We make distribution switchgear for plants and town networks, and customers ask for a complete indoor 12 kV ring main unit. It takes in one cable and feeds one outgoing cable and one transformer.

1. Incoming side: a circuit breaker tripped by a relay, ready to close again within 10 s, with a separate break towards the busbars for safe work.
2. Outgoing side: one feeder switched under load, and one transformer feeder with the fuses our customers stock (IEC 60282-1, 292 mm body, 45 mm caps, 63 A). One blown fuse must open all three phases.
3. Ratings: 12 kV, 630 A, 50 Hz; 20 kA for 3 s, 50 kA peak; 42 kV test voltage, 75 kV impulse.
4. A cable space may open only when its cable is earthed, and the earth must stay on while it is open.
5. Room: 2.0 m wide, 1.2 m deep over the handles, 2.2 m high, with 300 mm free behind. At most 850 kg, lifted by crane.
6. Everything is worked from the front, with no more than 300 N on a lever, and by hand if the 220 V AC station supply fails.
7. It mates with single-core 120 mm² cables from below (30 mm outside, M12 lugs to DIN 46235), a further panel on the right (bar end 40, DIN 43673) and the station earth (bar end 30).
8. Indoor use, IP3X. Gas from an internal fault must leave at the rear.
9. 2000 operations. Switches and breaker can be exchanged from the front with the row in place.
10. 600 units a year, at a middle price: cost matters, but safety comes first.
11. We have sheet-metal, machining, press, welding, painting and assembly shops and a high-voltage test bay. Foundries, forges, moulders, resin casters, platers, spring makers and makers of electrical components supply us.

## Design

## What the ratings ask of the layout

I plan for 125 mm of air between bare live parts and earth. At 50 kA peak, two bars 210 mm apart push each other with 2×10⁻⁷ × 50,000² / 0.21 = 2380 N per metre. The sheet frame, the resin and the joints must all stand that.

The incoming panel holds the breaker, its isolator and the current transformers, so it gets 750 mm. The two feeders get 500 mm each.

| Choice | Taken | Alternative at the brief's limits | Why it loses |
|---|---|---|---|
| Phases | Front to back, 210 mm apart | Side by side: 4 × 125 + 3 × 40 = 620 mm clear per panel | Three panels take about 1.9 m before the transformers find a place beside the breaker |
| Feeder switch | Blades in a sealed SF6 shell | Blades in air: a 60° throw needs about 150 mm of radius for a 125 mm gap | 2 × (150 + 125) = 550 mm clear against 491 mm, and breaking 630 A in air needs arc chutes besides |
| Breaker drive | Spring, charged by a 70 W motor | Direct solenoid: 23 J in about 25 ms | About 0.9 kW from the station supply, against 200 W for a release coil |

Front-to-back phases also let one straight shaft work all three poles from the front. The bars keep 170 mm between phases and 130 mm to the partition.

## One gas switch, two ways to drive it

All three panels use the same resin shell. Its rotor has three positions, closed, open and earthed, 60° apart, so it cannot be closed and earthed at once.

On the feeders the blades must move fast whatever the hand does. A toggle spring rises from 430 to 1180 N over 22 mm, which stores (430 + 1180)/2 × 0.022 = 18 J, and it snaps over after dead centre. Closing also loads and latches an opening spring, so a button can open the switch, and on the transformer feeder a coil or a fuse striker can too.

In the incoming panel the breaker breaks the current, so the isolator needs no spring. A 44:66 gear pair turns 90° of lever into 60° of rotor.

The heaviest lever takes 65 N m. Its bar reaches 284 mm from the shaft, so the pull is 229 N at the tip.

## Closing the breaker

Vacuum interrupters need a gap of only 9 mm. With 3.5 mm of contact-spring travel, a 50 mm lever swings 14.4°; the cam takes it to 15.6°, to allow for shaft wind-up and to clear the holding hook.

- The three contact springs take about 3 × 1220 N × 3.5 mm = 13 J, and the opening spring about 10 J.
- The closing spring gives (260 + 960)/2 × 0.070 = 43 J. The rest covers friction and speed.
- The motor turns at 20 rpm through 20:80 gears, which is 30° a second. Charging takes 191°, or 6.4 s.
- By hand, an arm with 20° of travel does it in ten strokes.

## Keeping hands away from live cables

Each cable cover hangs on hooks that need 15 mm of lift. A sprung bolt stops it after 8.5 mm until the feeder's earth crank, or the isolator's operating shaft, stands at earthed. With the cover off, the bolt rises into the way back and holds the earth on.

The transformer feeder needs earth on both sides of its fuses. A rod from the earth crank throws a second earthing switch below them with the same spring. The incoming cable has a similar switch, moved by the isolator's lever.

The closed breaker holds a bolt up in a notched disc on the isolator's operating shaft, so the isolator moves only with the breaker open.

## Letting a fault out at the rear

Each panel has two rear flaps over 300 × 220 mm openings. At 0.15 bar the opening sees 990 N, which puts about 990 × 118/238 = 490 N on the single nylon M4 screw that holds the flap shut. An open flap reaches about 230 mm behind the frame.

## Conductors

Main bars are 40 × 6 mm copper: 630/240 = 2.6 A/mm² in the plain section. The longest busbar span is 500 mm. With the force along its 40 mm width, a simply supported bar sees 1190 × 500/8/1600 = 46 MPa.

## Materials and processes at 600 a year

| Pieces | Material | Process | What it asks of the shape |
|---|---|---|---|
| Frame sheets | Galvanised steel, 2 mm | Laser, bend, rivet | Inside bends of 2 mm |
| Boxes, doors, covers | Steel DC01, 2 mm | Cut, bend, mostly welded, powder coated | Masked studs and earth points |
| Shells, rotors, breaker poles | Cast epoxy | Cast round metal inserts | Draft; waists that key the inserts |
| Blades, 10,800 a year | Copper | Compound die | One outline for both of a pair |
| Fixed contacts, 16,200 a year | Copper | Forge, mill | Draft; machined contact flanks |
| Links and droppers | Copper bar | Pierce, bend | Inside radius of 8 mm |
| Levers and cranks | S355, C45 | Laser, ream | Flat outlines; wear faces hardened |
| Main, operating and cam shafts | C45 | Turn, grind | Plain diameters, flats, cross holes |
| Cover handles | Glass-filled nylon | Injection mould | 3 mm walls, 3° draft |

We buy the interrupters, fuses, transformers, arresters, insulators, relay, meters, battery unit, motor, coils, bushes and clutches. These need type approval or special plant.

## Order of assembly

1. Rivet each frame with its rails and, in two panels, the lower earthing switch; couple the frames, and thread the earth bar through.
2. Build, seal and leak-test each gas switch on the bench, add its mechanism, and slide it in from the front.
3. Fit earth conductors, cables, bars, the wired breaker and fuses.
4. Close the rear, then fit busbars, roofs and lugs.
5. Hang covers, control boxes and doors; wire and test.

## Check against the brief

| Need | Verdict |
|---|---|
| 1. Ready in 10 s; separate break | Met: 6.4 s at rated motor speed; isolator above the breaker |
| 2. Load switching; fuses; three-phase opening | Fuse sizes met: 292 mm bodies, 45 mm caps; switching and striker trip to be tested |
| 3. 630 A | To be tested; the blades carry 4.5 A/mm² at their spring holes |
| 3. 20 kA for 3 s | Missed by the sums, before any test (below) |
| 3. 50 kA peak; 42 and 75 kV | To be tested |
| 4. Access only when earthed | Met by the bolts: 8.5 mm of lift against 15 mm |
| 5. Size and mass | Met: 1765 wide, 1011 deep, 1910 mm high; about 720 kg estimated, and 745 kg with the battery unit beside it; the lift on the eight lugs still needs a sum and a proof load |
| 6. Lever force | Not shown yet: 229 N at the tip, and about 270 N with the hand centred 45 mm further in, rest on an estimated 65 N m, to be measured; the charging handle's pull has to be worked out from 25 N m at the cam shaft |
| 6. By hand without supply | Missed in part: the incoming panel works by hand for 8 h on the battery unit, and then locks (below) |
| 7. Cables, bar ends | Met: cones for 30 mm cables, M12 lug bolts, 40 mm busbar ends with two 13.5 mm holes; a round grommet would pass a cable of at most 19 mm, so the station earth's 30 mm bar, mitred into an L, is let down from inside through a 36 × 16 mm slot in the floor with a slit rubber seal; its corner, 42 mm across, would not pass from below |
| 8. IP3X; venting to the rear | IP3X missed: the doors' 28 and 40 mm lever holes leave 4 and 10 mm round the 20 mm shafts, against 2.5 mm, and need shutters that stay shut while no lever is in; venting to be tested |
| 9. 2000 operations | To be tested |
| 9. Exchange from the front | Missed in part: both slide out to the front, but a switch's busbar and rear foot bolts are reached through the roof. Question to the buyer: is that acceptable, with 350 mm above the roof in a 2.2 m room? The nuts of the foot bolts lie under the switch, 812 mm behind the front, where no hand could hold them, so they are pressed into the deck. The nuts of the breaker's two rear feet are still loose, behind the web of their stand and 730 mm behind the front, and must be made captive too |
| 10. Price | Not costed |

**Short-time current.** A pair of blades has 2 × 24 × 4 = 192 mm², so 20 kA is 104 A/mm². That heats them by at least 104² × 3 × 0.0064 ≈ 208 K, inside a resin rotor. The 30 × 5 mm earth conductors reach 133 A/mm² and more than 340 K. The 40 × 6 mm bars reach 83 A/mm² and at least 133 K; a running temperature of 67 °C is then enough to bring them to the 200 °C usual for bare copper, so they must become thicker too unless the heating test at 630 A leaves room. The fixed contacts have less copper than the blades, at most 8 × 19 = 152 mm² at the neck. The blades, the fixed contacts, the earth conductors and the earthing braids must all grow before the test. This growth, the breaker's captive nuts and the lever holes' shutters asked for above and the socket's coupling asked for below are not in the model yet, and all of them hold up its release.

**Lost supply.** Two magnets lock when dead: one bars closing the breaker while the isolator travels, the other bars earthing a live cable. Without 220 V the breaker still trips and charges by hand, but it cannot be closed, nor the incoming cable earthed. The earthing lock has to stay, because the incoming cable's earthing switch moves at hand speed and cannot make onto a fault. The relay and the trip coil are dead too, so protection needs a backed-up supply. A battery unit of 500 VA with a 220 V AC outlet therefore comes with the row, between the station supply and the row's terminals. It isn't in the model yet. It weighs about 25 kg and stands at the left of the row, in the 235 mm that the row leaves free of the 2.0 m, so that the right end stays open for a further panel. The relay, the voltage display, both magnets, the flag and the counter take 8 + 2 + 16 + 2 = 28 W, the lamps about 7 W and the unit itself about 10 W. Over 8 h that is 45 × 8 = 360 Wh of the 24 V × 24 Ah = 576 Wh in its battery; the rest is for ageing and the release coils. Once the battery is empty, both magnets lock and the relay is dead, with the row still live. Whether 8 h is enough is a question to the buyer, not yet answered; if not, the battery must grow. The unit adds cost and upkeep.

**Smaller trade-offs.**
- SF6 keeps the switch narrow but brings gauges, leak tests and gas recovery.
- One M8 screw in each pair of lower earthing blades is tapped into 4 mm of copper and takes only about 8 N m.
- The insulating flap that passes on a striker's blow gives an estimated 2 mm. Its 9° swing takes 102 × sin 9° = 16 mm more, and the total must be checked against the striker's travel before release.
- A lever left in a feeder's closing socket turns back when the switch trips. It can strike the operator, so the socket must uncouple from the opening spring as the switch closes; that coupling has to be worked out and takes room in the mechanism.

design.py (build123d, millimetres) builds the pieces and their assembly, and ends with product, the parts list, where each made piece names the folder of its shop programs. Its other words: bodies: what moves as one, the first standing still; joins: how the copies of a body hold; joints: a tree, each at 0 in the pose drawn; flexible: thin and springy; stops: copies that meet at the end of a range; loops: pins that close a linkage; couples: gears, screws, belts and cables; followers: pushed along until they touch; springs: their two ends; cables: drawn only; order: each copy with the way it comes from, and how far; show: about six seconds of the product at work; stands: false if it is held, hung or bolted down; mounted: what a wall, door or bench holds; set: formed after fitting; yearly: how many are made in a year; spec: the ratings, loads, sizes and flows of such a product; drives: what moves each axis; tools: tool points with their payload; harnesses: wires and cables with their ends, holds and runs, cut to length; fills: oil, gas, sand, potting or vacuum in a vessel, not drawn. Part 1 of 8:

FILE: design.py
"""Ring main unit, 12 kV 630 A: breaker panel, load switch panel and switch-fuse panel, from the left.

x runs along the row from its left end, y rearward from the face of the frame posts, z up from the floor.
Angles in the mechanisms are anticlockwise as seen from the front.
"""

import math
from collections import defaultdict, namedtuple

from build123d import *


# ---- Row and frames
WIDE, NARROW, DEPTH, HEIGHT = 750, 500, 845, 1850
ROW = WIDE + 2 * NARROW
BREAKER_X, LOAD_X, FUSE_X = WIDE / 2, WIDE + NARROW / 2, WIDE + 1.5 * NARROW  # middles of the panels
T = 2  # sheet; every bend has an inside radius of one thickness
EDGE_BREAK = 0.3  # on the cut edges of sheets that hands meet and that are too large to tumble
SEAM = 5  # between neighbouring frames, room for the rivet heads
POST, POST_UPPER = 42, 20  # flanges of a side wall, below and beside the control box
LEG = 30  # riveted flanges
FLOOR_Z, PLINTH_H, LINTEL_Z, BOX_Z = 40, 60, 1170, 1240
PARTITION_Y = 60  # rear face of the wall between mechanism and busbars
REAR_Y = DEPTH - T
ROOF_Z = HEIGHT - T
END_DEPTH, END_EMBOSS = 10, 26  # pans that close the ends of the row
RIVET_HOLE, SCREW_HOLE, SCREW_PILOT = 4.9, 7, 5
PITCH = 210
POLE_Y = (210, 420, 630)
ANCHOR_Y, ANCHOR_IN, ANCHOR_SLOT, ANCHOR_WAY = (93, 748), 30, (18, 13), 32  # the way takes a socket for M12
BUS_WINDOW = ((63, 777), (1525, 1790))
FLAP_Z, FLAP_OPENING, FLAP_LAP = (1020, 1770), (300, 220), 15  # hinge lines of the relief flaps
FLAP_AXIS_Y, FLAP_SWING = DEPTH + 5, 60
SHEAR_SCREW_D, SHEAR_SCREW_L, SHEAR_SCREW_DROP = 4, 8, 238  # nylon; it tears at 0.15 bar on the flap
LUG_W, LUG_H, LUG_T, LUG_Y = 84, 60, 4, (42, 824)
RAIL_Z, RAIL_Y, RAIL_H, RAIL_W, RAIL_BRIM = (650, 820, 990), (110, 730), 64.5, 90, 22
EARTH_BAR, EARTH_Y, EARTH_Z, EARTH_BOLT_X = (30, 5), 823, 100, {WIDE: (-245, 245), NARROW: (120,)}
EARTH_BAR_IN, STATION_HOLE, STATION_BOLTS = 15, 11, (15, 45)  # bar end 30, DIN 43673, for the station earth

# ---- Control boxes and doors
BOX_D, BOX_RIM = 105, 20
DOOR_D, DOOR_Z, DOOR_IN, DOOR_GAP = 20, (1250, 1838), 5, 7
DOOR_Y = -BOX_D - DOOR_D
DOOR_SWING = 110
HINGE_Z, HINGE_W, HINGE_H, HINGE_AXIS, HINGE_SCREW = (1340, 1750), 14, 28, 3, 9
LOCK_IN, LOCK_OVAL, LOCK_BARREL, LOCK_FLATS, LOCK_REACH = 47, (26, 56), 19, 16, 40
HEADER_H = 37
DEVICE_HOLE = 22.3  # 22 mm hole, IEC 60947-5-1
# Left door of the breaker panel; x from the panel's middle
COLUMN_X, LINK_X, ROW_Z, LEGEND_DROP = (-225, -155, -85), -297, (1762, 1684), 37
RELAY_AT, RELAY_FACE, RELAY_CUT = (-186, 1545), (156, 76), (148, 68)
DISPLAY_AT, DISPLAY_FACE, DISPLAY_CUT = (-188, 1350), (104, 55), (92, 45)
BREAKER_LOCK_Z = 1515
# Right door of the breaker panel
METER_X, METER_Z, METER_FACE, METER_CUT = (80, 187, 294), 1718, 82, 76
LIGHT_BUTTON_AT, PULL_AT, PULL_SPAN = (81, 1308), (147, 1309), 64
WARNING_AT, ISOLATOR_NOTICE_AT = (296, 1345), (298, 1555)
ISOLATOR_HOLE, TICK_R, TICK = 40, 28, (7, 2)
# Doors of the switch panels
SWITCH_LOCK_Z, NOTICE_AT, POSITION_PLATE_AT = 1543, (-61, 1543), (89, 1436)
INDICATOR_AT, INDICATOR_FACE, INDICATOR_CUT = (-115, 1350), (72, 36), (68, 32)
TAG_X, TAG_Z, TRIP_LEGEND_Z, SOCKET_HOLE = 143, (1330, 1556), 1266, 28
FUSE_DEVICE_X, FUSE_DEVICE_Z = (-35, 35), 1734
SIGHT_AT = {"load": ((24, 1337),), "fuse": ((159, 1393),)}

# ---- Voltage indicator; z counts from the door's face toward the operator
PHASE_X, LED_Y, LED_HOLE, TEST_Y, TEST_HOLE, INDICATOR_FRONT = (-20, 0, 20), 8, 5.4, -7, 4, 3
INDICATOR_DEEP, INDICATOR_WALL, INDICATOR_DRAFT = 22, 2, 1
CATCH_W, CATCH_L, CATCH_SLIT, CATCH_BARB = 10, 17, 1.2, 0.75
BOARD, BOARD_T, BOARD_Z, BOARD_HOLE, BOARD_SCREWS = (61, 26), 1.6, -7.1, 3.2, [(-26, 0), (26, 0)]  # z of its rear face
BOARD_PLUG_AT = (10, 0)

# ---- Cable covers
COVER_Z, COVER_IN, WING_Y, COVER_Y, WING, SLOPE = (62, 1205), 4, -20, -32, 42, 15
COVER_LIFT = 21  # the hooks are free for the last 6 mm
HOOK_IN, HOOK_Z, HOOK_T, HOOK_SLOT, HOOK_NECK, HOOK_DROP = 24, (160, 620, 1080), 3, 5, 14, 15
DIAMOND, DIAMOND_PITCH = 19, 34
LATTICE = {WIDE: (232, 7, 5), NARROW: (824, 5, 7)}  # height of the middle, columns, rows
HANDLE_Z, HANDLE_L, HANDLE_H, HANDLE_D = 1073, {WIDE: 385, NARROW: 282}, 46, 34
HANDLE_HOOD, HANDLE_GRIP, HANDLE_SCREW, HANDLE_WALL, HANDLE_DRAFT = 31, 46, (30, 13), 3, 3  # grip and screws count from the end
RATING_Z, RATING_PLATE = 1147, (124, 81)
HATCH_X, HATCH_Z, HATCH_HINGE_Z = (-195, 195), (504, 948), (583, 868)  # glazed breaker door
PANE_X, PANE_Z = (-145, 107), (538, 913)

# ---- Three-position gas switch; u (across) and v (up) count from its shaft
SWITCH_Z, SWITCH_Y, ISOLATOR_U = 1440, POLE_Y[1], 187.5
THROW = 60  # from open to closed, and the other way to earth
POLES = (-PITCH, 0, PITCH)
SHELL_W, SHELL_L, SHELL_R, SHELL_WALL = 228, 656, 64, 12
SPLIT, SHELL_TOP, SHELL_BOTTOM, SOCKET_BOTTOM = 30, 144, -110, -170
FLANGE_W, FLANGE_T, NOSE = 284, 20, PARTITION_Y - T - SWITCH_Y
DECK_Z = SWITCH_Z + SPLIT - FLANGE_T
CLAMP_BOLTS, CLAMP_T = [(130, 85 * k) for k in (-3, -1, 1, 3)] + [(100, y) for y in (-338, 338)], 8
FLANGE_BOLTS = [(side * u, y) for side in (-1, 1) for u, y in CLAMP_BOLTS]
FOOT_BOLTS = [(-40, 392), (40, 392)]
NOSE_SCREWS = [(-72, 15), (72, 15), (-33, -36), (33, -36)]
GAS_PORT, PORT_SEAL = (-60, -22), (16, 10.7, 1.5)
SHELL_DOWELS, DOWEL_D, DOWEL_L = [(40, -340), (-40, 340)], 10, 8
BURST_V, BURST_BORE = 76, 36  # the disc opens at 2 bar, when the resin bears a third of its strength
STEM_D, UPPER_TERMINAL, LOWER_TERMINAL = 32, 212, -152
CONTACT_FOOT, CONTACT_R, CONTACT_T, CONTACT_HOLE = 90, 65, 8, 8.5
CONTACT_SEAT, CONTACT_SPOT, CONTACT_ROOT = 8, 20, 15  # height and size of the bolt's spot face, and where the machined flanks begin
CONTACT_TIP = (CONTACT_R * math.cos(math.radians(THROW)), CONTACT_FOOT - CONTACT_R * math.sin(math.radians(THROW)))
EARTH_FOOT, EARTH_V, EARTH_TERMINAL, EARTH_STEM_D = -CONTACT_R - CONTACT_TIP[1], -CONTACT_TIP[0], -134, 22
BLADE_R, BLADE_W, BLADE_T, BLADE_BOLT_R, BLADE_SPRING, BLADE_GRIP = 72, 24, 4, 46, 17, 0.04  # the knife spreads each blade by the grip
JOURNAL, ROTOR_END, PEDESTAL_Y = 25, 298, 298.5
MOUNT_U, MOUNT_V, MOUNT_T = {"switch": (-163, 191), "isolator": (-163, 163)}, (-184, 236), 3
MOUNT_Y = PARTITION_Y - T - MOUNT_T
MOUNT_SCREWS = {kind: [(u, v) for u in (left + 10, right - 10) for v in (-125 if kind == "isolator" else -160, 216)] for kind, (left, right) in MOUNT_U.items()}
GAUGE_AT = {"switch": (-115, -21), "isolator": (-108, 136)}
GAUGE_D, GAUGE_STEM, GAUGE_EAR, GAUGE_Y, PIPE_D, PIPE_WALL, PIPE_BEND = 63, 16, 14, -84, 8, 1.5, 16

# ---- Switch mechanisms
SHAFT_D, SHAFT_FLATS = 20, 17
RUN, TIGHT, WELD_PLAY = 0.05, 0.03, 0.2  # a running shaft under its bore, a pressed one over it, a cut hole over the hub that is welded in
DRIVEN, DRIVEN_SMALL = 0.08, 0.04  # a shaft with flats over its broached hole, which grips on the two arcs only; up to 12 across
PLATE_T, LEVER_T, LINK_T = 4, 5, 4
MECH_Y, MECH_GAP = -46, 80  # middle plane, and room between the plates
BACK_Y, FACE_Y = MECH_Y + MECH_GAP / 2, MECH_Y - MECH_GAP / 2 - PLATE_T  # front faces of the two plates
HUB_D, HUB_L, BUSH_D, PIN_D = 28, 75.6, 26, 10
CHEEK = 18  # crank plates and sectors, from the middle plane
STUD_D, STUD_COLLAR, CROSS_PIN_D, CRANK_PIN_L = 8, 5, 8, 45
PEG_D, PEG_NECK, PEG_SPAN, PEG_REACH = 5, 3.4, 50, 16
LOAD_AT, EARTH_AT, TRIP_BUTTON_AT = (94, -116), (94, 116), (137, -145)
SOCKET_Y = -118  # ends of the operating shafts
CRANK_SWING, LOST_MOTION = 100, 102  # the hand brings the crank to dead centre at 152 degrees, and the crank then runs ahead
LATCHED, LEVER_SWING = 150, 158  # the opening spring is latched before the switch closes; then its arm meets a stop
TOGGLE_R, TOGGLE_REST, TOGGLE_SEAT = 50, 130.5, 17
CRANK_R, CRANK_ARM, STOP_R, STOP_D, STOP_FROM = 39, 120, 30, 12, 190
SECTOR_R, DOG_R, DOG_PLAY, LOAD_LINK, EARTH_LINK = 35, 32, 0.5, 139.3, 147.5
ARM_R, ARM_Y, ARM_T, ARM_PIN, CRANK_BOSS, LOAD_ARM, EARTH_ARM = 35, 16, 12, 12, 36, 71, 182
ARM_END, ARM_STOP_D, SLING_HOLE = 12, 16, 20
PILLAR_D, HOOK_REACH, HOOK_GROOVE, HOOK_GROOVE_R = 16, 18, 1, 3  # a spring's hook lies in a groove, this far from its arm
OPENING_Y = ARM_Y + HOOK_REACH
LATCH_R, LATCH_DEPTH, LATCH_ANGLE, PAWL_AT, PAWL_HEEL = 28, 4, 245, (114, -160), (22, 46)
SHUNT_TRIP_AT = (145, PAWL_AT[1] + PAWL_HEEL[1])  # face of the trip coil's plunger
DETENT_R, DETENT_LOBE, DETENT_AT, DETENT_PEG = 32, 35, (-40, 55), (-40, -50)
BUTTON_TRAVEL, BUTTON_CAP = 10, 28
PILLARS = {"switch": [(-45, -110), (50, -170), (-45, 194), (133, 194)], "isolator": [(-70, -85), (55, -80), (-132, 80), (55, 80)]}
SLING_AT = {"switch": (30, 186), "isolator": (15, 75)}
GUIDES = {"switch": [(158, 70), (158, -70)], "isolator": [(-103, -90), (-103, -160)]}
BOLT_U, BOLT_LIFT, BOLT_STEM, BOLT_TOE, BOLT_NOSE, BOLT_GAP = {"switch": 142, "isolator": -103}, 14, 11, (22, 7), 16, 1.5  # cover bolts
BOLT_PEG, BOLT_SPAN, QUADRANT_R = {"switch": (144, 48), "isolator": (-134, -165)}, 74, 40
GEAR_MODULE, BACKLASH, GEAR_T, PINION_TEETH, WHEEL_TEETH, PINION_ANGLE = 2, 0.15, 12, 44, 66, 192
ISOLATOR_TURN, WHEEL_STOP_R, DISC_PIN_R, DISC_PIN_ANGLE = THROW * WHEEL_TEETH / PINION_TEETH, 45, 28, 291
DIAL_R, DIAL_HEEL, INDEX_R, INDEX_L = 22, 28, 16.5, 24  # the disc behind the isolator's socket, and its index pin
COIL_BOLTS, COIL_STROKE, COIL_SIDE = (20, 45), 6.5, 28  # release coils and locking magnets
PLUNGER_HEAD = 24
AUX_BODY, AUX_REACH, AUX_PRESS, AUX_TRAVEL = (40, 28), 20, 1.5, 3  # auxiliary switches
AUX_SCREWS = [(AUX_REACH + 12, y) for y in (-13, 13)]
AUX_THICK, AUX_ROLLER, AUX_DECK = {1: 15, 2: 26, 3: 36}, {1: 7.5, 2: 7.5, 3: 18}, 11  # thickness and height of the roller, by the number of decks

# ---- Coil springs; the free lengths of those that pull count over the hooks
Coil = namedtuple("Coil", "wire outer coils free")
BLADE_COIL = Coil(2.4, 13, 3.5, 20.5)  # 280 N, which gives 110 N on each contact face
TOGGLE_COIL = Coil(5.5, 32, 15, 148)  # 430 N at rest, 1180 N at dead centre: 18 J
OPENING_COIL = Coil(5.5, 34, 36, 260)  # 450 to 1200 N: enough to carry the toggle back over dead centre
LEVER_COIL = Coil(1.2, 9, 21, 42)  # 29 N
TRIP_LATCH_COIL = Coil(1.6, 11, 26, 62)  # 76 to 60 N: it throws the hook in while the cam dwells
BUTTON_COIL = Coil(1, 11, 9, 40)  # 11 to 23 N
BOLT_COIL = Coil(1, 9, 32, 47)  # 20 N, and 11 N when it has lifted the bolt of 3 N
CLOSING_COIL = Coil(5, 34, 26, 262)  # shot peened; it pushes with 260 to 960 N: 43 J, and 25 N m at the cam shaft
BREAKER_OPENING_COIL = Coil(4, 26, 22, 136)

# ---- Conductors and cable compartments
BAR_W, BAR_T, BAR_HOLE, BAR_END = 40, 6, 13.5, 20  # bar end 40, DIN 43673
BAR_BEND, SHORT_END = 8, 16  # the short end keeps 125 mm of air to the bolts of the pole's foot
DROP_U, INSULATOR_H = 35, 140
LUG_Z, CABLE_D, PALM_U, CLEAT_Z, GLAND_HOLE, GLAND_SLIT = 580, 30, 10, 170, 80, 2
FUSE_TOP, FUSE_BODY, FUSE_D, CAP_D, CAP_L = 1232, 292, 66, 45, 33  # HV fuse 292, IEC 60282-1
TRIP_SHAFT_AT, TRIP_SHAFT_D, TRIP_JOURNAL, TRIP_SPINDLE_D, TRIP_SWING = (102, -190), 25, 16, 10, 9
Earthing = namedtuple("Earthing", "axis swing knife rod rivets")  # shaft (x, z), throw, knife behind its pole, rod's centres, rivets above the shaft
EARTHING = {NARROW: Earthing((-190, RAIL_Z[1]), 90, 27, 793, (-56, 56)), WIDE: Earthing((-347, 540), 72, 36, 972, (-50, 14))}
EARTHING_CRANK, EARTHING_BLADE, ROD_Y, ROD_T, ROD_W = 34, 174, 19, 8, 20
ROD_KNEE, KNEE_W, ROD_HEEL = (-235, 975), 40, (32, 55)  # the breaker panel's rod is cranked round the breaker's case, and round its own shaft
RAIL_WINDOW = (120, 36)
RISER_U = -165
CT_TERMINAL, CT_BOLT, CT_BOX = 40, 40, 8
SCREEN_BOLT_X = {WIDE: -205, NARROW: -60}  # the cable screens meet the earth bar

# ---- Vacuum breaker; x from the panel's middle
VCB_X, VCB_Y = 65, (255, 465, 675)  # poles
CASE_X, CASE_Z, CASE_Y, CASE_T = (-190, 190), (440, 950), (-17, 110), 3
CHASSIS_X, CHASSIS_TOP, CHASSIS_END, STAND_Y, STAND_WEB = (-15, 145), 600, 770, (150, 730), 22
INNER_Y = 30  # rear face of the inner plate
VCB_SHAFT_AT, VCB_SHAFT_D, VCB_LEVER = (15, 510), 32, 50
GAP, WIPE = 9, 3.5
SHAFT_GIVE, OVERRUN = 0.5, 0.6  # at the poles: the shaft winds up under the contact springs, and the cam lifts it clear of the hook
VCB_STROKE = GAP + WIPE + SHAFT_GIVE + OVERRUN
VCB_SWING = 2 * math.degrees(math.asin((GAP + WIPE) / 2 / VCB_LEVER))
CAM_AT, CAM_BASE, CAM_NOSE, ROLLER_D, ROLLER_ARM = (-74, 563), 29.7, 34, 24, 90
MOTOR_TEETH, CHARGE_TEETH, MOTOR_ANGLE, CLUTCH_D, CLUTCH_W = 20, 80, 125, 47, 14
CHARGE_ANCHOR, OPEN_ANCHOR = (160, 585), (172, 625)
EYE_D, EYE_END, EYE_FLATS, EYE_PLAY = 25, 12, 16, 0.3  # the closing spring's rod and tube hang on their pins by these
CLOSING_SEAT, CLOSING_SEAT_T, CLOSING_PILOT = 17, 5, 14  # lengths along rod and tube count from the pin
CLOSING_TUBE_D, CLOSING_BORE, CLOSING_TUBE_L, CLOSING_ROD_L = 22, 16, 165, 155  # they overlap by 50 when the spring is slack
VCB_PILLARS = [(-172, 470), (172, 470), (-172, 775), (172, 775), OPEN_ANCHOR]
CLOSE_AT, OPEN_AT, LATCH_Z, COIL_Z = (-71, 726), (74, 726), 680, 765
TRIP_LATCH_Z, TRIP_COIL_AT, TRIP_KNEES, TRIP_PEG, TRIP_SPRING_SPAN = 640, (80, 785), (712, 736), (-23, 44), 80  # the peg counts from the pivot
FLAG_AT, CHARGE_FLAG_AT, FLAG_WINDOW, COUNTER_AT = (2, 866), (108, 866), (38, 24), (2, 807)
PUMP_RELAY_AT, PUMP_RELAY, PUMP_RELAY_SCREWS = (125, 860), (40, 44, 30), (-13, 13)
HANDLE_SLOT_AT, HANDLE_SLOT = (2, 640), (5, 290)  # the flat charging handle is pumped in it
POLE_D, POLE_TOP, POLE_BOLT, SLIDER_Z, BOTTLE_TOP = 104, 981, 50, 762, 939

# ---- Interlock: the closed breaker holds a bolt up in a disc on the isolator's operating shaft
LOCK_DISC_R, LOCK_NOTCH, LOCK_BOLT_W, LOCK_BOLT_GAP, LOCK_LIFT, LOCK_OFFSET = 38, 20, 12, 12, 31, -8
LOCK_SLIDE_Y, LOCK_SLIDE_W, LOCK_STUD_V = 11, 30, -102
LOCK_ROD_D, LOCK_ROD_TOP, LOCK_GUIDE_Z = 10, 965, 556

# ---- Hand levers, which are kept in the control box of the breaker panel
KEY_D, KEY_L, KEY_BORE, KEY_SEAT, KEY_SECTION = 25, 90, 21, 25, (SHAFT_D + 0.2, SHAFT_FLATS + 0.2)  # the socket that goes over an operating shaft
TOMMY_D, TOMMY_L, TOMMY_AT, TOMMY_END = 14, 300, 16, 16  # 65 N m takes 230 N at its end
PUMP_HANDLE = (300, 20)

# ---- Ways for the wiring; x from the panel's middle
TERMINAL_WAYS, TERMINAL_PITCH, TERMINAL_H, TERMINAL_SHOULDER, TERMINAL_U = 21, 6.2, 47.7, 31.5, -30
MCB_PITCH, MCB_H, MCB_SHOULDER, MCB_U = 17.8, 85, 44, 70
DIN_RAIL_D, MOUTH_SHARE = 7.5, 0.55  # the wires enter at this share of a device's shoulder
TIE_SLOT, TIE_BRIDGE = 6, 5  # a tie passes two slots, round the bridge between them
TRUNK_Z, DROP_IN, DROP_Z = 1815, 30, 1700  # the door wires run above the terminals and come down beside the hinges
TRUNK_X = {WIDE: (-280, -60, 110, 280), NARROW: (-130, 150)}
RISER_X, RISER_Z = {WIDE: (-285, -85), NARROW: (199,)}, (1330, 1600)  # the field wires come up the partition
GROMMET_HOLE, GROMMET_BORE, GROMMET_Y, GROMMET_IN = 25, 19, 30, 36
CLIMB_Z = {WIDE: (150, 450, 820, 1130), NARROW: (900, 1130)}  # ties on the side wall of the cable room
CT_WAY_Z, CT_TIE_Y, SENSOR_SPIGOT = 735, [y - 70 for y in VCB_Y], (18, 8, 6)  # spigot: from the middle, diameter, length
PASSAGE_Y, PASSAGE_Z = -45, 1790  # from box to box
DOOR_TIE_IN, DOOR_TIE_Z, DOOR_TIE_Y, DOOR_EARTH_Y = 40, 1600, 46, 22  # y from the door's face
STRIP_SPAN, STRIP_END, STRIP_LEG = 170, 15, 16  # a tie strip holds a door's wires at two places
STRIP_Y = T + STRIP_LEG - TIE_BRIDGE / 2
TIE_STRIPS = {"relay": [((-280, 1520), -90)], "meter": [((33, 1515), -90)], **dict.fromkeys(("load", "fuse"), [((35, 1676), 180), ((-164, 1525), -90)])}  # middle, way of the wires
HINGE_LOOP, BRAID = 480, {NARROW: 790, WIDE: 510}  # free lengths
BRAID_MM2 = 150  # the earthing switches' braids carry the fault current; their tubular lugs are of that size, with an M8 hole
SOCKET_AT, SOCKET_CUT, SOCKET_DEEP = (RISER_X[WIDE][1], 60), (61, 18), 22  # of the breaker's control plug
SOCKET_WAYS, LEAD_GROMMET_AT = 10, (-125, 41)
ROOM_LAMP_X, ROOM_LAMP_CUT, ROOM_LAMP_DEEP = -200, (68, 32), 30
CASE_TIES, PLATE_TIES, ISOLATOR_TIES = [(40, 860), (40, 730)], [(0, 150), (160, 150), (160, -30)], [(-138, -62), (-138, 42)]
REAR_TERMINALS = {  # depth behind the door's face, number, pitch
    "lamp": (42, 2, 10), "contacts": (52, 2, 12), "light": (24, 2, 5), "link": (24, 2, 5),
    "ammeter": (55, 2, 16), "display": (70, 7, 5), "relay": (120, 13, 7.5),
}

THREAD_PITCH, TAP_DRILL = {4: 0.7, 5: 0.8, 6: 1, 8: 1.25, 10: 1.5, 12: 1.75}, {4: 3.3, 5: 4.2, 6: 5, 8: 6.8, 10: 8.5, 12: 10.2}
DRILL_POINT = 140

X, Y, Z = Vector(1, 0, 0), Vector(0, 1, 0), Vector(0, 0, 1)
UP, DOWN = (Align.CENTER, Align.CENTER, Align.MIN), (Align.CENTER, Align.CENTER, Align.MAX)
CUT = Mode.SUBTRACT


# ---- Places

def polar(radius, angle, about=(0, 0)):
    return about[0] + radius * math.cos(math.radians(angle)), about[1] + radius * math.sin(math.radians(angle))


def bearing(a, b):
    """Direction from a to b."""
    return math.degrees(math.atan2(b[1] - a[1], b[0] - a[0]))


def less(a, b):
    return a[0] - b[0], a[1] - b[1]


def swung(point, angle, to=(0, 0)):
    """A point turned about the origin, then carried to another."""
    return polar(math.hypot(*point), bearing((0, 0), point) + angle, to)


def rocker_angle(pivot, radius, pin, link, side=1):
    """Angle of an arm that a link ties to a pin."""
    span = math.dist(pivot, pin)
    return bearing(pivot, pin) + side * math.degrees(math.acos((radius**2 + span**2 - link**2) / (2 * radius * span)))


def at(x, y, z, way=Z, along=None):
    """A place whose z axis points one way and whose x axis lies along another."""
    return Location(Plane((x, y, z), x_dir=along or (Y if abs(way.X) > 0.9 else X), z_dir=way))


def facing(point, y, angle=0, back=False):
    """A place at (x, z) whose z axis points at the operator, or away from him."""
    return at(point[0], y, point[1], -Y) * Rot(0, 0, angle) * Rot(180 * back, 0, 0)


def reaching(a, b, y, start=0):
    """A place on the line from a to b, both (x, z), whose z axis runs along it."""
    way = Vector(b[0] - a[0], 0, b[1] - a[1]).normalized()
    return at(*(Vector(a[0], y, a[1]) + way * start), way, Y.cross(way))


def half(width):
    """From a panel's middle to the outside of its side wall."""
    return (width - SEAM) / 2


LOAD_TOGGLE, EARTH_TOGGLE = polar(TOGGLE_R, TOGGLE_REST, LOAD_AT), polar(TOGGLE_R, TOGGLE_REST + 180, EARTH_AT)
LOAD_PIN, EARTH_PIN = polar(CRANK_R, TOGGLE_REST + CRANK_ARM, LOAD_AT), polar(CRANK_R, TOGGLE_REST + 180 - CRANK_ARM, EARTH_AT)
LOAD_SECTOR, EARTH_SECTOR = rocker_angle((0, 0), SECTOR_R, LOAD_PIN, LOAD_LINK), rocker_angle((0, 0), SECTOR_R, EARTH_PIN, EARTH_LINK)
DOG_ANGLE = (LOAD_SECTOR + EARTH_SECTOR) / 2
OPENING_PIN, EARTHING_PIN = polar(ARM_R, LOAD_ARM, LOAD_AT), polar(ARM_R, EARTH_ARM, EARTH_AT)
PAWL_PEG = swung((LATCH_R + 5.5, 17), LATCH_ANGLE, LOAD_AT)
PINION_AT = polar(GEAR_MODULE * (PINION_TEETH + WHEEL_TEETH) / 2, PINION_ANGLE)
PINION_PHASE = PINION_ANGLE - 180 + 180 / PINION_TEETH
DISC_PIN = polar(DISC_PIN_R, DISC_PIN_ANGLE, PINION_AT)
ARM_STOP_AT = polar(ARM_END + ARM_STOP_D / 2, LOAD_ARM - LEVER_SWING - 90, polar(ARM_R, LOAD_ARM - LEVER_SWING, LOAD_AT))
LOCK_U = PINION_AT[0] + LOCK_OFFSET
MOTOR_AT = polar(GEAR_MODULE * (MOTOR_TEETH + CHARGE_TEETH) / 2, MOTOR_ANGLE, CAM_AT)
CHARGE_ANGLE = bearing(CAM_AT, CHARGE_ANCHOR)
CHARGE_PIN = polar(ARM_R, CHARGE_ANGLE + 180, CAM_AT)
LOCK_STUD_AT = (LOCK_U - (LOCK_BOLT_W + PIN_D + 0.3) / 2, LOCK_STUD_V)
DETENT_NOTCHES, DETENT_NOTCH_D, DETENT_NOSE = [polar(DETENT_R + 10, 180 + angle) for angle in (-THROW, 0, THROW)], 28, less((-DETENT_R - 4, 0), DETENT_AT)
SWITCH_AUX = ((0, DETENT_LOBE - AUX_PRESS), 90)  # tip of the free roller, and the way in which it is pressed
ISOLATOR_AUX = ((-52, 23), 180)  # the locking lever presses it while the isolator is between its positions
EARTH_LOCK = ((PINION_AT[0] + PLUNGER_HEAD / 2 + 0.5, PINION_AT[1] - DIAL_R - COIL_STROKE - 0.5), -90)  # face of the plunger, and the way to its magnet


# ---- Features, used inside BuildPart and BuildSketch

def block(x, y, z, mode=Mode.ADD):
    with Locations((sum(x) / 2, sum(y) / 2, sum(z) / 2)):
        Box(abs(x[1] - x[0]), abs(y[1] - y[0]), abs(z[1] - z[0]), mode=mode)


def boss(places, d, height):
    with Locations(*places):
        Cylinder(d / 2, height, align=UP)


def holes(places, d, depth=3 * T, datum=(0, 0, 0)):
    """Holes that run back from each place; datum is where the piece's origin lies among them."""
    with Locations(*[Pos(-Vector(datum)) * place for place in places]):
        Cylinder(d / 2, depth, align=DOWN, mode=CUT)


def tie_bridges(places, t=T, datum=(0, 0, 0)):
    """Pairs of slots that run back from each place; the wires lie along its x axis."""
    with Locations(*[Pos(-Vector(datum)) * place * Pos(0, side * (TIE_BRIDGE + t) / 2) for place in places for side in (-1, 1)]):
        Box(TIE_SLOT, t, t, align=DOWN, mode=CUT)


def screw_terminals(place, count, pitch):
    """A row of mouths along the place's x axis."""
    with Locations(place):
        with GridLocations(pitch, 0, count, 1):
            Box(4, 4, 8, align=DOWN, mode=CUT)


def rear_terminals(kind):
    deep, count, pitch = REAR_TERMINALS[kind]
    screw_terminals(at(0, 0, -deep, -Z), count, pitch)


def outline(*corners):
    """A sketch through corners (x, y), or (x, y, radius) where they are rounded."""
    with BuildSketch(mode=Mode.PRIVATE) as shape:
        Polygon(*[corner[:2] for corner in corners], align=None)
        for x, y, *radius in corners:
            if radius:
                fillet(shape.vertices().sort_by_distance((x, y, 0))[0], radius[0])
    return shape.sketch


def oblong(x, y, radius):
    return outline((x[0], y[0], radius), (x[1], y[0], radius), (x[1], y[1], radius), (x[0], y[1], radius))


def prism(sketch, length, plane=Plane.XY, mode=Mode.ADD):
    extrude(plane * sketch, length, dir=plane.z_dir, mode=mode)


def revolved(corners, place=Pos(), mode=Mode.ADD):
    """A body of corners (radius, z) about the place's z axis."""
    revolve(place * (Plane.XZ * outline(*corners)), Axis(place), mode=mode)


def turned(*steps, bore=0, start=0, place=Pos(), mode=Mode.ADD):
    """Steps (diameter, length), or (diameter, length, end diameter) for a cone, up the z axis."""
    corners, z = [(bore / 2, start)], start
    for d, length, *end in steps:
        corners += [(d / 2, z), ((end[0] if end else d) / 2, z + length)]
        z += length
    revolved(list(dict.fromkeys([*corners, (bore / 2, z)])), place, mode)


def lead_in(piece, size=0.5):
    """Chamfers on the round edges of both ends."""
    rims = piece.edges().filter_by(GeomType.CIRCLE).group_by(Axis.Z)
    chamfer(rims[0] + rims[-1], size)


def deburred(sheet, longer_than=3 * T):
    """A sheet of the outer skin, chamfered on both sides of its outline and openings; small round holes lie under heads and bezels."""
    with BuildPart() as skin:
        add(sheet)
        cuts = skin.faces().filter_by(lambda face: 2 * face.area < T * face.outer_wire().length)
        sides = cuts.filter_by(GeomType.PLANE).edges().filter_by(lambda edge: edge.length > longer_than)
        rounds = cuts.edges().filter_by(GeomType.CIRCLE).filter_by(lambda edge: 2 * edge.radius > DEVICE_HOLE + 1)
        chamfer((sides + rounds).sort_by(SortBy.LENGTH), EDGE_BREAK)
    return skin.part


def drilled(d, depth):
    """The steps of a blind hole that ends in the drill's point."""
    return (d, depth), (d, d / 2 / math.tan(math.radians(DRILL_POINT / 2)), 0)


def blind_threads(places, d, depth):
    """Tapped holes that run back from each place, drilled two pitches deeper."""
    for place in places:
        turned((d, depth), *drilled(TAP_DRILL[d], 2 * THREAD_PITCH[d]), place=place * Rot(180, 0, 0), mode=CUT)


def threaded_stud(d, length):
    """The steps of a stud from its tip: chamfer, thread and relief."""
    pitch = THREAD_PITCH[d]
    return (d - 2, 1, d), (d, length - 1 - 2 * pitch), (d - 1.4 * pitch, 2 * pitch)


def hook_groove(d, z):
    with Locations((0, 0, z)):
        Torus(d / 2 - HOOK_GROOVE + HOOK_GROOVE_R, HOOK_GROOVE_R, mode=CUT)


def round_corners(shape, radius, *points):
    """Fillets on the corners of a sketch that lie nearest to the points."""
    for point in points:
        fillet(shape.vertices().sort_by_distance((*point, 0))[0], radius)


def hexagon(flats, height, start=0):
    with BuildSketch(Plane.XY.offset(start), mode=Mode.PRIVATE) as section:
        RegularPolygon(flats / 2, 6, major_radius=False)
    extrude(section.sketch, height)


def flats(across, z, reach=40):
    """Two flats along x on a shaft that stands on the z axis."""
    for side in (-1, 1):
        block((-reach, reach), (side * across / 2, side * reach), z, CUT)


def folded(points, t, length, plane=Plane.XY, radius=None):
    """A folded section along its middle line, drawn out along the plane's normal."""
    line = [Vector(*point) for point in points]
    ways = [(b - a).normalized() for a, b in zip(line, line[1:])]
    sides = {1: [], -1: []}
    for point, before, after in zip(line, [ways[0], *ways], [*ways, ways[-1]]):
        mitre, turn = Z.cross(before + after) / (1 + before.dot(after)), before.cross(after).Z
        for side, corners in sides.items():
            corner = point + mitre * side * t / 2
            corners.append((corner.X, corner.Y, (radius or t) + t * (turn * side < 0))[: 3 if abs(turn) > 1e-6 else 2])
    prism(outline(*sides[-1], *sides[1][::-1]), length, plane)


def tray(plane, x, y, t=T, left=0, right=0, low=0, high=0):
    """A sheet with its outer face on the plane and flanges folded up along the normal; all sizes are outside sizes.

    A flange is its height, or (height, set back at the lesser end, set back at the greater end).
    """
    x0, x1, y0, y1 = x[0] + 2 * t * bool(left), x[1] - 2 * t * bool(right), y[0] + 2 * t * bool(low), y[1] - 2 * t * bool(high)
    prism(outline((x0, y0), (x1, y0), (x1, y1), (x0, y1)), t, plane)
    for flange, root, out, along, length in (
        (left, (x0, y0), -plane.x_dir, plane.y_dir, y1 - y0),
        (right, (x1, y0), plane.x_dir, plane.y_dir, y1 - y0),
        (low, (x0, y0), -plane.y_dir, plane.x_dir, x1 - x0),
        (high, (x0, y1), plane.y_dir, plane.x_dir, x1 - x0),
    ):
        if flange:
            leg, first, last = flange if isinstance(flange, tuple) else (flange, 0, 0)
            with BuildSketch(Plane(plane.from_local_coords(root) + along * first, out, out.cross(plane.z_dir)), mode=Mode.PRIVATE) as section:
                with BuildLine():
                    RadiusArc((0, 0), (2 * t, 2 * t), -2 * t)
                    Polyline((2 * t, 2 * t), (2 * t, leg), (t, leg), (t, 2 * t))
                    RadiusArc((t, 2 * t), (0, t), t)
                    Line((0, t), (0, 0))
                make_face()
            extrude(section.sketch, length - first - last, dir=along)


def discs(points, d, mode=CUT):
    with Locations(*points):
        Circle(d / 2, mode=mode)


def arm(a, ra, b, rb):
    """Two round ends and the tangents between them."""
    way, lean = bearing(a, b), math.degrees(math.acos((ra - rb) / math.dist(a, b)))
    with BuildSketch(mode=Mode.PRIVATE) as shape:
        with BuildLine():
            ThreePointArc(polar(ra, way + lean, a), polar(ra, way + 180, a), polar(ra, way - lean, a))
            Line(polar(ra, way - lean, a), polar(rb, way - lean, b))
            ThreePointArc(polar(rb, way - lean, b), polar(rb, way, b), polar(rb, way + lean, b))
            Line(polar(rb, way + lean, b), polar(ra, way + lean, a))
        make_face()
    add(shape.sketch)


def arc_slot(radius, start, swing, pin, play=0.4):
    """A slot in which a pin swings freely through an angle and then meets the end."""
    spare = math.degrees(play / 2 / radius)
    SlotArc(Edge.make_three_point_arc(*[polar(radius, a) for a in (start + spare, start + swing / 2, start + swing - spare)]), pin + play, mode=CUT)


def double_d(d, across):
    with BuildSketch(mode=Mode.PRIVATE) as shape:
        Circle(d / 2)
        Rectangle(d + 1, across, mode=Mode.INTERSECT)
    return shape.sketch


def gear(teeth, module=GEAR_MODULE, backlash=BACKLASH, pressure=math.radians(20)):
    """Involute spur gear with a tooth on the x axis."""
    pitch = module * teeth / 2
    base, root, tip = pitch * math.cos(pressure), pitch - 1.25 * module, pitch + module
    radii = [max(base, root), pitch, tip]
    rolls = [math.acos(base / r) for r in radii]
    widths = [math.degrees((math.pi * module / 2 - backlash) / 2 / pitch + math.tan(pressure) - pressure - math.tan(a) + a) for a in rolls]
    edges = []
    for tooth in range(teeth):
        middle = 360 * tooth / teeth
        for side in (-1, 1):
            edges.append(Edge.make_three_point_arc(*[polar(r, middle + side * w) for r, w in zip(radii, widths)]))
            if base > root:
                edges.append(Edge.make_line(polar(root, middle + side * widths[0]), polar(base, middle + side * widths[0])))
        edges.append(Edge.make_three_point_arc(*[polar(tip, middle + side * widths[2]) for side in (-1, 0, 1)]))
        edges.append(Edge.make_three_point_arc(*[polar(root, middle + a) for a in (widths[0], 180 / teeth, 360 / teeth - widths[0])]))
    return Face(Wire(edges))


def sleeve(d, bore, length):
    """A plain tube on the z axis: a spacer, a washer, or the room that a coil spring fills."""
    with BuildPart() as tube:
        turned((d, length), bore=bore)
    return tube.part


def compression_spring(coil, fitted):
    return sleeve(coil.outer, coil.outer - 2 * coil.wire, fitted)


def tension_spring(coil, span, necks):
    """Its hooks lie round two necks along y that stand a span apart; z = 0 is the middle of the first hook's wire."""
    r = (coil.outer - coil.wire) / 2
    low, top = -(necks[0] + coil.wire) / 2, span + (necks[1] + coil.wire) / 2
    with BuildPart() as spring:
        turned((coil.outer, top - low - 4 * r + coil.wire), bore=coil.outer - 2 * coil.wire, start=2 * r - coil.wire / 2)
        for z, way in ((r, Y), (top - low - r, -Y)):
            with BuildSketch(Plane((r, 0, z))):
                Circle(coil.wire / 2)
            revolve(axis=Axis((0, 0, z), way), revolution_arc=270)
            block((-r, 0), (-coil.wire / 2 - 0.1, coil.wire / 2 + 0.1), [z + way.Y * r + side * coil.wire * 0.6 for side in (-1, 1)])
    return spring.part


def flat_plate(size, t, radius=2):
    with BuildPart() as plate:
        with BuildSketch():
            RectangleRounded(*size, radius)
        extrude(amount=t)
    return plate.part


# ---- Standard parts

HEX_HEAD = {6: (10, 4), 8: (13, 5.3), 10: (16, 6.4), 12: (18, 7.5)}  # ISO 4017: across flats, height
NUT = {5: (8, 4.7), 8: (13, 6.8), 10: (16, 8.4), 12: (18, 10.8)}  # ISO 4032
PAN_HEAD = {2.9: (5.5, 2.4), 4: (8, 3.1), 4.8: (9.1, 4), 5: (9.5, 3.7), 6: (12, 4.6), 6.3: (12, 5.2)}
SUNK_HEAD, COUNTERSINK = (9.2, 0.4), 9.5  # M5, DIN 965: head and its rim; mouth of the hole
CAPTIVE_WASHER = {8: (18, 2), 12: (29, 3)}  # conical, DIN 6908: outside, thickness
E_CLIP = {6: (12, 0.7), 8: (16, 1), 9: (18.5, 1.1)}  # DIN 6799: outside, thickness


def make_hex_bolt(d, length):
    with BuildPart() as bolt:
        hexagon(*HEX_HEAD[d])
        Cylinder(d / 2, length, align=DOWN)
    return bolt.part


def make_nut(d):
    with BuildPart() as nut:
        hexagon(*NUT[d])
        Cylinder(d / 2, NUT[d][1], align=UP, mode=CUT)
    return nut.part


def make_washer_bolt(d, length):
    """A hexagon bolt whose captive washer is drawn pressed flat on z = 0."""
    washer, t = CAPTIVE_WASHER[d]
    with BuildPart() as bolt:
        turned((d, length - t), (washer, t), start=t - length)
        hexagon(*HEX_HEAD[d], t)
    return bolt.part


def make_pan_screw(d, length):
    head, height = PAN_HEAD[d]
    with BuildPart() as screw:
        revolved([(0, -length), (d / 2, -length), (d / 2, 0), (head / 2, 0), (head / 2, height, 0.55 * height), (0, height)])
        with Locations(Pos(0, 0, height), Pos(0, 0, height) * Rot(0, 0, 90)):
            Box(head / 2, d / 5, height, mode=CUT)  # cross recess
    return screw.part


def make_countersunk_screw(d, length):
    """z = 0 is the face of the work."""
    head, rim = SUNK_HEAD
    cone, top = (head - d) / 2, rim - (COUNTERSINK - head) / 2
    with BuildPart() as screw:
        turned((d, length - cone - rim), (d, cone, head), (head, rim), start=top - length)
        with Locations(Pos(0, 0, top), Pos(0, 0, top) * Rot(0, 0, 90)):
            Box(head / 2, d / 5, 2 * cone, mode=CUT)  # cross recess
    return screw.part


def make_blind_rivet(grip):
    with BuildPart() as rivet:
        turned((5, 2.5, 7), (7, 2), (4.8, grip), (9.5, 0.6), (9.5, 1.2, 4), start=-grip - 4.5)
    return rivet.part


def make_spring_pin(d, length):
    """Slotted, ISO 8752; drawn as it sits in its hole."""
    with BuildPart() as pin:
        turned((0.8 * d, 0.2 * d, d), (d, length - 0.4 * d), (d, 0.2 * d, 0.8 * d), bore=0.6 * d)
        block((0, d), (-0.06 * d, 0.06 * d), (0, length), CUT)
    return pin.part


def make_spring_peg(length):
    """A grooved pin with a neck for a spring's hook; its grooves stand proud at the foot."""
    with BuildPart() as peg:
        turned((PEG_D + 0.08, 5), (PEG_D, length - 11), (PEG_NECK, 2), (PEG_D, 4))
        lead_in(peg, 0.4)
    return peg.part


def make_grooved_pin():
    with BuildPart() as pin:
        turned((PEG_D + 0.08, 5), (PEG_D, INDEX_L - 5))
        lead_in(pin, 0.4)
    return pin.part


def clip_groove(d):
    return d, E_CLIP[d][1] + 0.05


def make_e_clip(groove):
    outside, t = E_CLIP[groove]
    with BuildPart() as clip:
        turned((outside, t), bore=groove)
        block((0, outside), (-0.42 * groove, 0.42 * groove), (0, t), CUT)
    return clip.part


def make_flanged_bush(bore, d, length):
    """The flange stands on z = 0, the body runs down from it."""
    with BuildPart() as bush:
        turned((d, length), (d + 6, 2), bore=bore, start=-length)
    return bush.part


# ---- Frames; fasteners are placed from the middle of a panel's front foot line

FLOOR_RIVETS = [(y, FLOOR_Z - 18) for y in (150, 695)]
DECK_RIVETS = [(y, DECK_Z - 18) for y in (150, 770)]
HANGER_RIVETS = [at(x, SWITCH_Y + FOOT_BOLTS[0][1], DECK_Z - 2 * T, -Z) for x in (78, 110)]  # beside the switch's foot
BOX_SCREW_Z = (1285, 1805)
PARTITION_RIVETS = [(PARTITION_Y - 18, z) for z in BOX_SCREW_Z]
COUPLINGS = [(y, z) for y in (100, DEPTH - 100) for z in (300, 1812)]
END_SCREWS = [(y, z) for y in (60, DEPTH - 60) for z in (160, 900)] + [(y, 1815) for y in (140, DEPTH - 140)]
BOX_END_SCREWS = [(-BOX_D / 2, (BOX_Z + HEIGHT) / 2 + z) for z in (-150, 150)]
CABLE_X = {NARROW: 0, WIDE: T - half(WIDE) + RAIL_H + INSULATOR_H - PALM_U}
CABLE_Y = {NARROW: POLE_Y, WIDE: VCB_Y}
SWITCH_U = {NARROW: 0, WIDE: ISOLATOR_U}
DIN_RAIL_L, DIN_RAIL_Z, DIN_RAIL_X = 260, 1730, {NARROW: 0, WIDE: -WIDE / 4}
BRACKET_FOOT, STAND_X = 75, (CHASSIS_X[0] - 14, CHASSIS_X[1] + 14)
FLAP_RIVET_X, FLAP_LEAF = (-110, 110), 14
LUG_BOLT_X, CLINCH_HOLE = (-28, 28), 10.5
BOX_EARTH_BOLT = Pos(-230, -50, BOX_Z + T)


def wall_spots(width, spots, sides=(-1, 1)):
    return [at(side * half(width), y, z, X * side) for side in sides for y, z in spots]


def post_spots(width, inward, heights, y, way=-Y):
    return [at(side * (half(width) - x), y, z, way) for side in (-1, 1) for x in inward for z in heights]


def earthing_rivets(width):
    return [(y, EARTHING[width].axis[1] + z) for y in RAIL_Y for z in EARTHING[width].rivets]


def rail_rivets(z):
    return [(y, z + side * (RAIL_W + RAIL_BRIM) / 2) for y in RAIL_Y for side in (-1, 1)]


def plinth_screws(width):
    return post_spots(width, [17], (15, 45), -T)


def lintel_rivets(width):
    return post_spots(width, [24], [LINTEL_Z + 14], 0)


def box_screws(width):
    return post_spots(width, [12], BOX_SCREW_Z, -T)


def rear_rivets(width):
    return post_spots(width, [24], (70, 640, 1210, 1780), DEPTH, Y)


def roof_screws(width):
    return [Pos(side * (half(width) - 24), y, HEIGHT) for side in (-1, 1) for y in (200, DEPTH - 200)]


def lug_places(width):
    return [Pos(x, y, HEIGHT) * Rot(0, 0, 180 * k) for x in ((-WIDE / 4, WIDE / 4) if width == WIDE else (0,)) for k, y in enumerate(LUG_Y)]


def lug_bolts(width, y=None):
    return [place * Pos(x, 0, LUG_T) for place in lug_places(width) for x in LUG_BOLT_X if y in (None, place.position.Y)]


def bracket_screws(width):
    return [Pos(CABLE_X[width] + BRACKET_FOOT, CABLE_Y[width][1] + y, FLOOR_Z + T) for y in (-PITCH, PITCH)]


def stand_spots(z):
    return [Pos(x, y, z) for x in STAND_X for y in STAND_Y]


def earth_bolts(width):
    return [at(x, DEPTH, EARTH_Z, Y) for x in EARTH_BOLT_X[width]]


def flap_rivets(z, leaf):
    """In the leaf above the hinge line (1) or below it (-1)."""
    return [at(x, DEPTH + T + T * (leaf < 0), z + leaf * FLAP_LEAF, Y) for x in FLAP_RIVET_X]


def shear_screw(z):
    return at(0, DEPTH + T, z - SHEAR_SCREW_DROP, Y)


def din_screws(width):
    return [facing((DIN_RAIL_X[width] + side * (DIN_RAIL_L / 2 - 15), DIN_RAIL_Z), PARTITION_Y - T - 1) for side in (-1, 1)]


def rail_side(width):
    """The side wall that carries the insulators and their wires."""
    return -1 if width == WIDE else 1


def lintel_grommets(width):
    return [Pos(x, y, BOX_Z + T) for x, y in [(rail_side(width) * (width / 2 - GROMMET_IN), GROMMET_Y)] + [LEAD_GROMMET_AT] * (width == WIDE)]


FLOOR_GROMMET = Pos(80 - WIDE / 2, GROMMET_Y + 10, FLOOR_Z)
EARTH_SLOT_AT, EARTH_SLOT, EARTH_SLIT = (90 - WIDE / 2, EARTH_Y - 5), (36, 16), (29, 1)  # for the station earth's bar, 30 x 5 to 10


def partition_ties(width):
    drops = [(side * (width / 2 - DROP_IN), DROP_Z) for side in {1, rail_side(width)}]
    upright = drops + [(x, z) for x in RISER_X[width] for z in RISER_Z]
    return [facing((x, TRUNK_Z), PARTITION_Y - T) for x in TRUNK_X[width]] + [facing(point, PARTITION_Y - T, 90) for point in upright]


def make_left_wall():
    """The origin is on the outer face at the front foot; the holes serve every kind of panel"""
    datum, hook = (-half(NARROW), 0, 0), HOOK_IN - SEAM / 2
    with BuildPart() as wall:
        tray(Plane.YZ, (0, REAR_Y), (0, ROOF_Z), T, POST, POST, POST, POST)
        block((POST_UPPER, POST), (0, T), (BOX_Z + T, ROOF_Z), CUT)  # way in for the switch
        with BuildSketch(Plane.YZ):
            add(oblong(*BUS_WINDOW, 40))
            add(oblong((EARTH_Y - 1.5, EARTH_Y + EARTH_BAR[1] + 1.5), (EARTH_Z - 17, EARTH_Z + 17), 1))
        extrude(amount=T, mode=CUT)
        with BuildSketch(Plane.XZ):
            with Locations(*[(hook, z) for z in HOOK_Z]):
                Rectangle(HOOK_SLOT, HOOK_NECK + COVER_LIFT, align=(Align.CENTER, Align.MIN))
        extrude(amount=-T, mode=CUT)
        with BuildSketch():
            with Locations(*[(ANCHOR_IN - SEAM / 2, y) for y in ANCHOR_Y]):
                SlotOverall(*ANCHOR_SLOT, rotation=90)
        extrude(amount=T, mode=CUT)
        rivets = FLOOR_RIVETS + DECK_RIVETS + PARTITION_RIVETS + earthing_rivets(WIDE) + [spot for z in RAIL_Z for spot in rail_rivets(z)]
        holes(wall_spots(NARROW, rivets) + lintel_rivets(NARROW) + rear_rivets(NARROW), RIVET_HOLE, datum=datum)
        holes(plinth_screws(NARROW) + box_screws(NARROW) + roof_screws(NARROW) + wall_spots(NARROW, END_SCREWS), SCREW_PILOT, datum=datum)
        holes(wall_spots(NARROW, COUPLINGS), 9, datum=datum)
        tie_bridges([at(T, GROMMET_Y, z, X, Z) for z in sorted({*CLIMB_Z[WIDE], *CLIMB_Z[NARROW]})] + [at(T, y, CT_WAY_Z, X) for y in CT_TIE_Y])
    return wall.part


def make_right_wall():
    with BuildPart() as wall:
        add(make_left_wall())
        mirror(about=Plane.YZ, mode=Mode.REPLACE)
    return wall.part


UNDERSIDE = Plane((0, 0, 0), x_dir=-X, z_dir=-Z)  # flanges hang down

def make_floor(width):
    inside, datum = half(width) - T, (0, 0, FLOOR_Z)
    with BuildPart() as floor:
        tray(UNDERSIDE, (-inside, inside), (5, REAR_Y - 5), T, LEG, LEG, (LEG, POST, POST), LEG)
        holes([Pos(CABLE_X[width], y) for y in CABLE_Y[width]], GLAND_HOLE)
        block([CABLE_X[width] + side * GLAND_SLIT / 2 for side in (-1, 1)], CABLE_Y[width][::2], (-T, 0), CUT)  # no ring of steel round a single phase
        holes([Pos(side * (width / 2 - ANCHOR_IN), y) for side in (-1, 1) for y in ANCHOR_Y], ANCHOR_WAY)
        holes(bracket_screws(width), SCREW_PILOT, datum=datum)
        holes(wall_spots(width, FLOOR_RIVETS) + stand_spots(FLOOR_Z + T) * (width == WIDE), RIVET_HOLE, datum=datum)
        if width == WIDE:
            holes([FLOOR_GROMMET], GROMMET_HOLE, datum=datum)
            with Locations(EARTH_SLOT_AT):
                Box(*EARTH_SLOT, T, align=DOWN, mode=CUT)
    return floor.part


def make_deck(width):
    inside, u, bay = half(width) - T, SWITCH_U[width], FLANGE_W / 2 - 2
    with BuildPart() as deck:
        tray(UNDERSIDE, (-inside, inside), (PARTITION_Y + 1, REAR_Y - 5), T, LEG, LEG, 0, LEG)
        prism(oblong((u - bay, u + bay), (0, SWITCH_Y - NOSE + 8), 5), T, Plane.XY.offset(-T), CUT)
        holes([Pos(u + x, SWITCH_Y + y) for x, y in FOOT_BOLTS], CLINCH_HOLE)
        holes(wall_spots(width, DECK_RIVETS) + HANGER_RIVETS * (width == NARROW), RIVET_HOLE, datum=(0, 0, DECK_Z))
    return deck.part


def make_partition(width, fuses=False):
    """The origin is on the rear face at the height of the switch's shaft"""
    inside, u, datum, side = half(width) - T, SWITCH_U[width], (0, PARTITION_Y, SWITCH_Z), FLANGE_W / 2 + 1
    low, top = SOCKET_BOTTOM - 9, UPPER_TERMINAL + 10
    with BuildPart() as wall:
        tray(Plane.XZ, (-inside, inside), (BOX_Z + T - SWITCH_Z, ROOF_Z - SWITCH_Z), T, LEG, LEG, 0, (LEG + 4, POST, POST))
        with BuildSketch(Plane.XZ):
            with Locations((u, 0)):
                add(outline((-75, low, 5), (75, low, 5), (75, -130, 5), (side, -130, 5), (side, top, 5), (-side, top, 5), (-side, -130, 5), (-75, -130, 5)))
                discs(MOUNT_SCREWS["isolator" if width == WIDE else "switch"], SCREW_PILOT, Mode.ADD)
                if fuses:
                    discs([TRIP_SHAFT_AT], TRIP_SPINDLE_D + 0.3, Mode.ADD)
        extrude(amount=T, mode=CUT)
        holes(wall_spots(width, PARTITION_RIVETS), RIVET_HOLE, datum=datum)
        holes(din_screws(width), SCREW_PILOT, datum=datum)
        tie_bridges(partition_ties(width), datum=datum)
        holes(lug_bolts(width), CLINCH_HOLE, 10, datum)
    return wall.part


ROD_SLOT = {width: (x, (ROD_Y - 2, ROD_Y + 23)) for width, x in ((NARROW, (-55, 15)), (WIDE, (-95, 35)))}


def make_lintel(width, fuses=False):
    reach = half(width) - 2.5 * T
    with BuildPart() as lintel:
        folded([(1.5 * T, LINTEL_Z - BOX_Z), (1.5 * T, T / 2), (PARTITION_Y, T / 2)], T, 2 * reach, Plane.YZ.offset(-reach))
        holes(lintel_rivets(width), RIVET_HOLE, datum=(0, 0, BOX_Z))
        holes(lintel_grommets(width), GROMMET_HOLE, datum=(0, 0, BOX_Z))
        if fuses or width == WIDE:
            prism(oblong(*ROD_SLOT[width], 3), T, mode=CUT)  # for the rod of the lower earthing switch
        if width == WIDE:
            right = ISOLATOR_U + LOCK_U + LOCK_BOLT_W / 2
            block((right - LOCK_SLIDE_W - 0.3, right + 0.3), (LOCK_SLIDE_Y - 0.3, LOCK_SLIDE_Y + LINK_T + 0.3), (0, T), CUT)  # guide of the interlock bolt
            with Locations((ROOM_LAMP_X, GROMMET_Y)):
                Box(*ROOM_LAMP_CUT, T, align=UP, mode=CUT)
    return lintel.part


REARWARD = Plane((0, 0, 0), x_dir=-X, z_dir=Y)  # flanges point to the rear


def make_plinth(width):
    with BuildPart() as plinth:
        tray(REARWARD, (-half(width), half(width)), (0, PLINTH_H), high=(20, POST + 2, POST + 2))
        for side in (-1, 1):
            block((side * half(width), side * (half(width) - POST)), (0, T), (PLINTH_H - 2 * T, PLINTH_H))
        holes(plinth_screws(width), SCREW_HOLE, datum=(0, -T, 0))
    return plinth.part
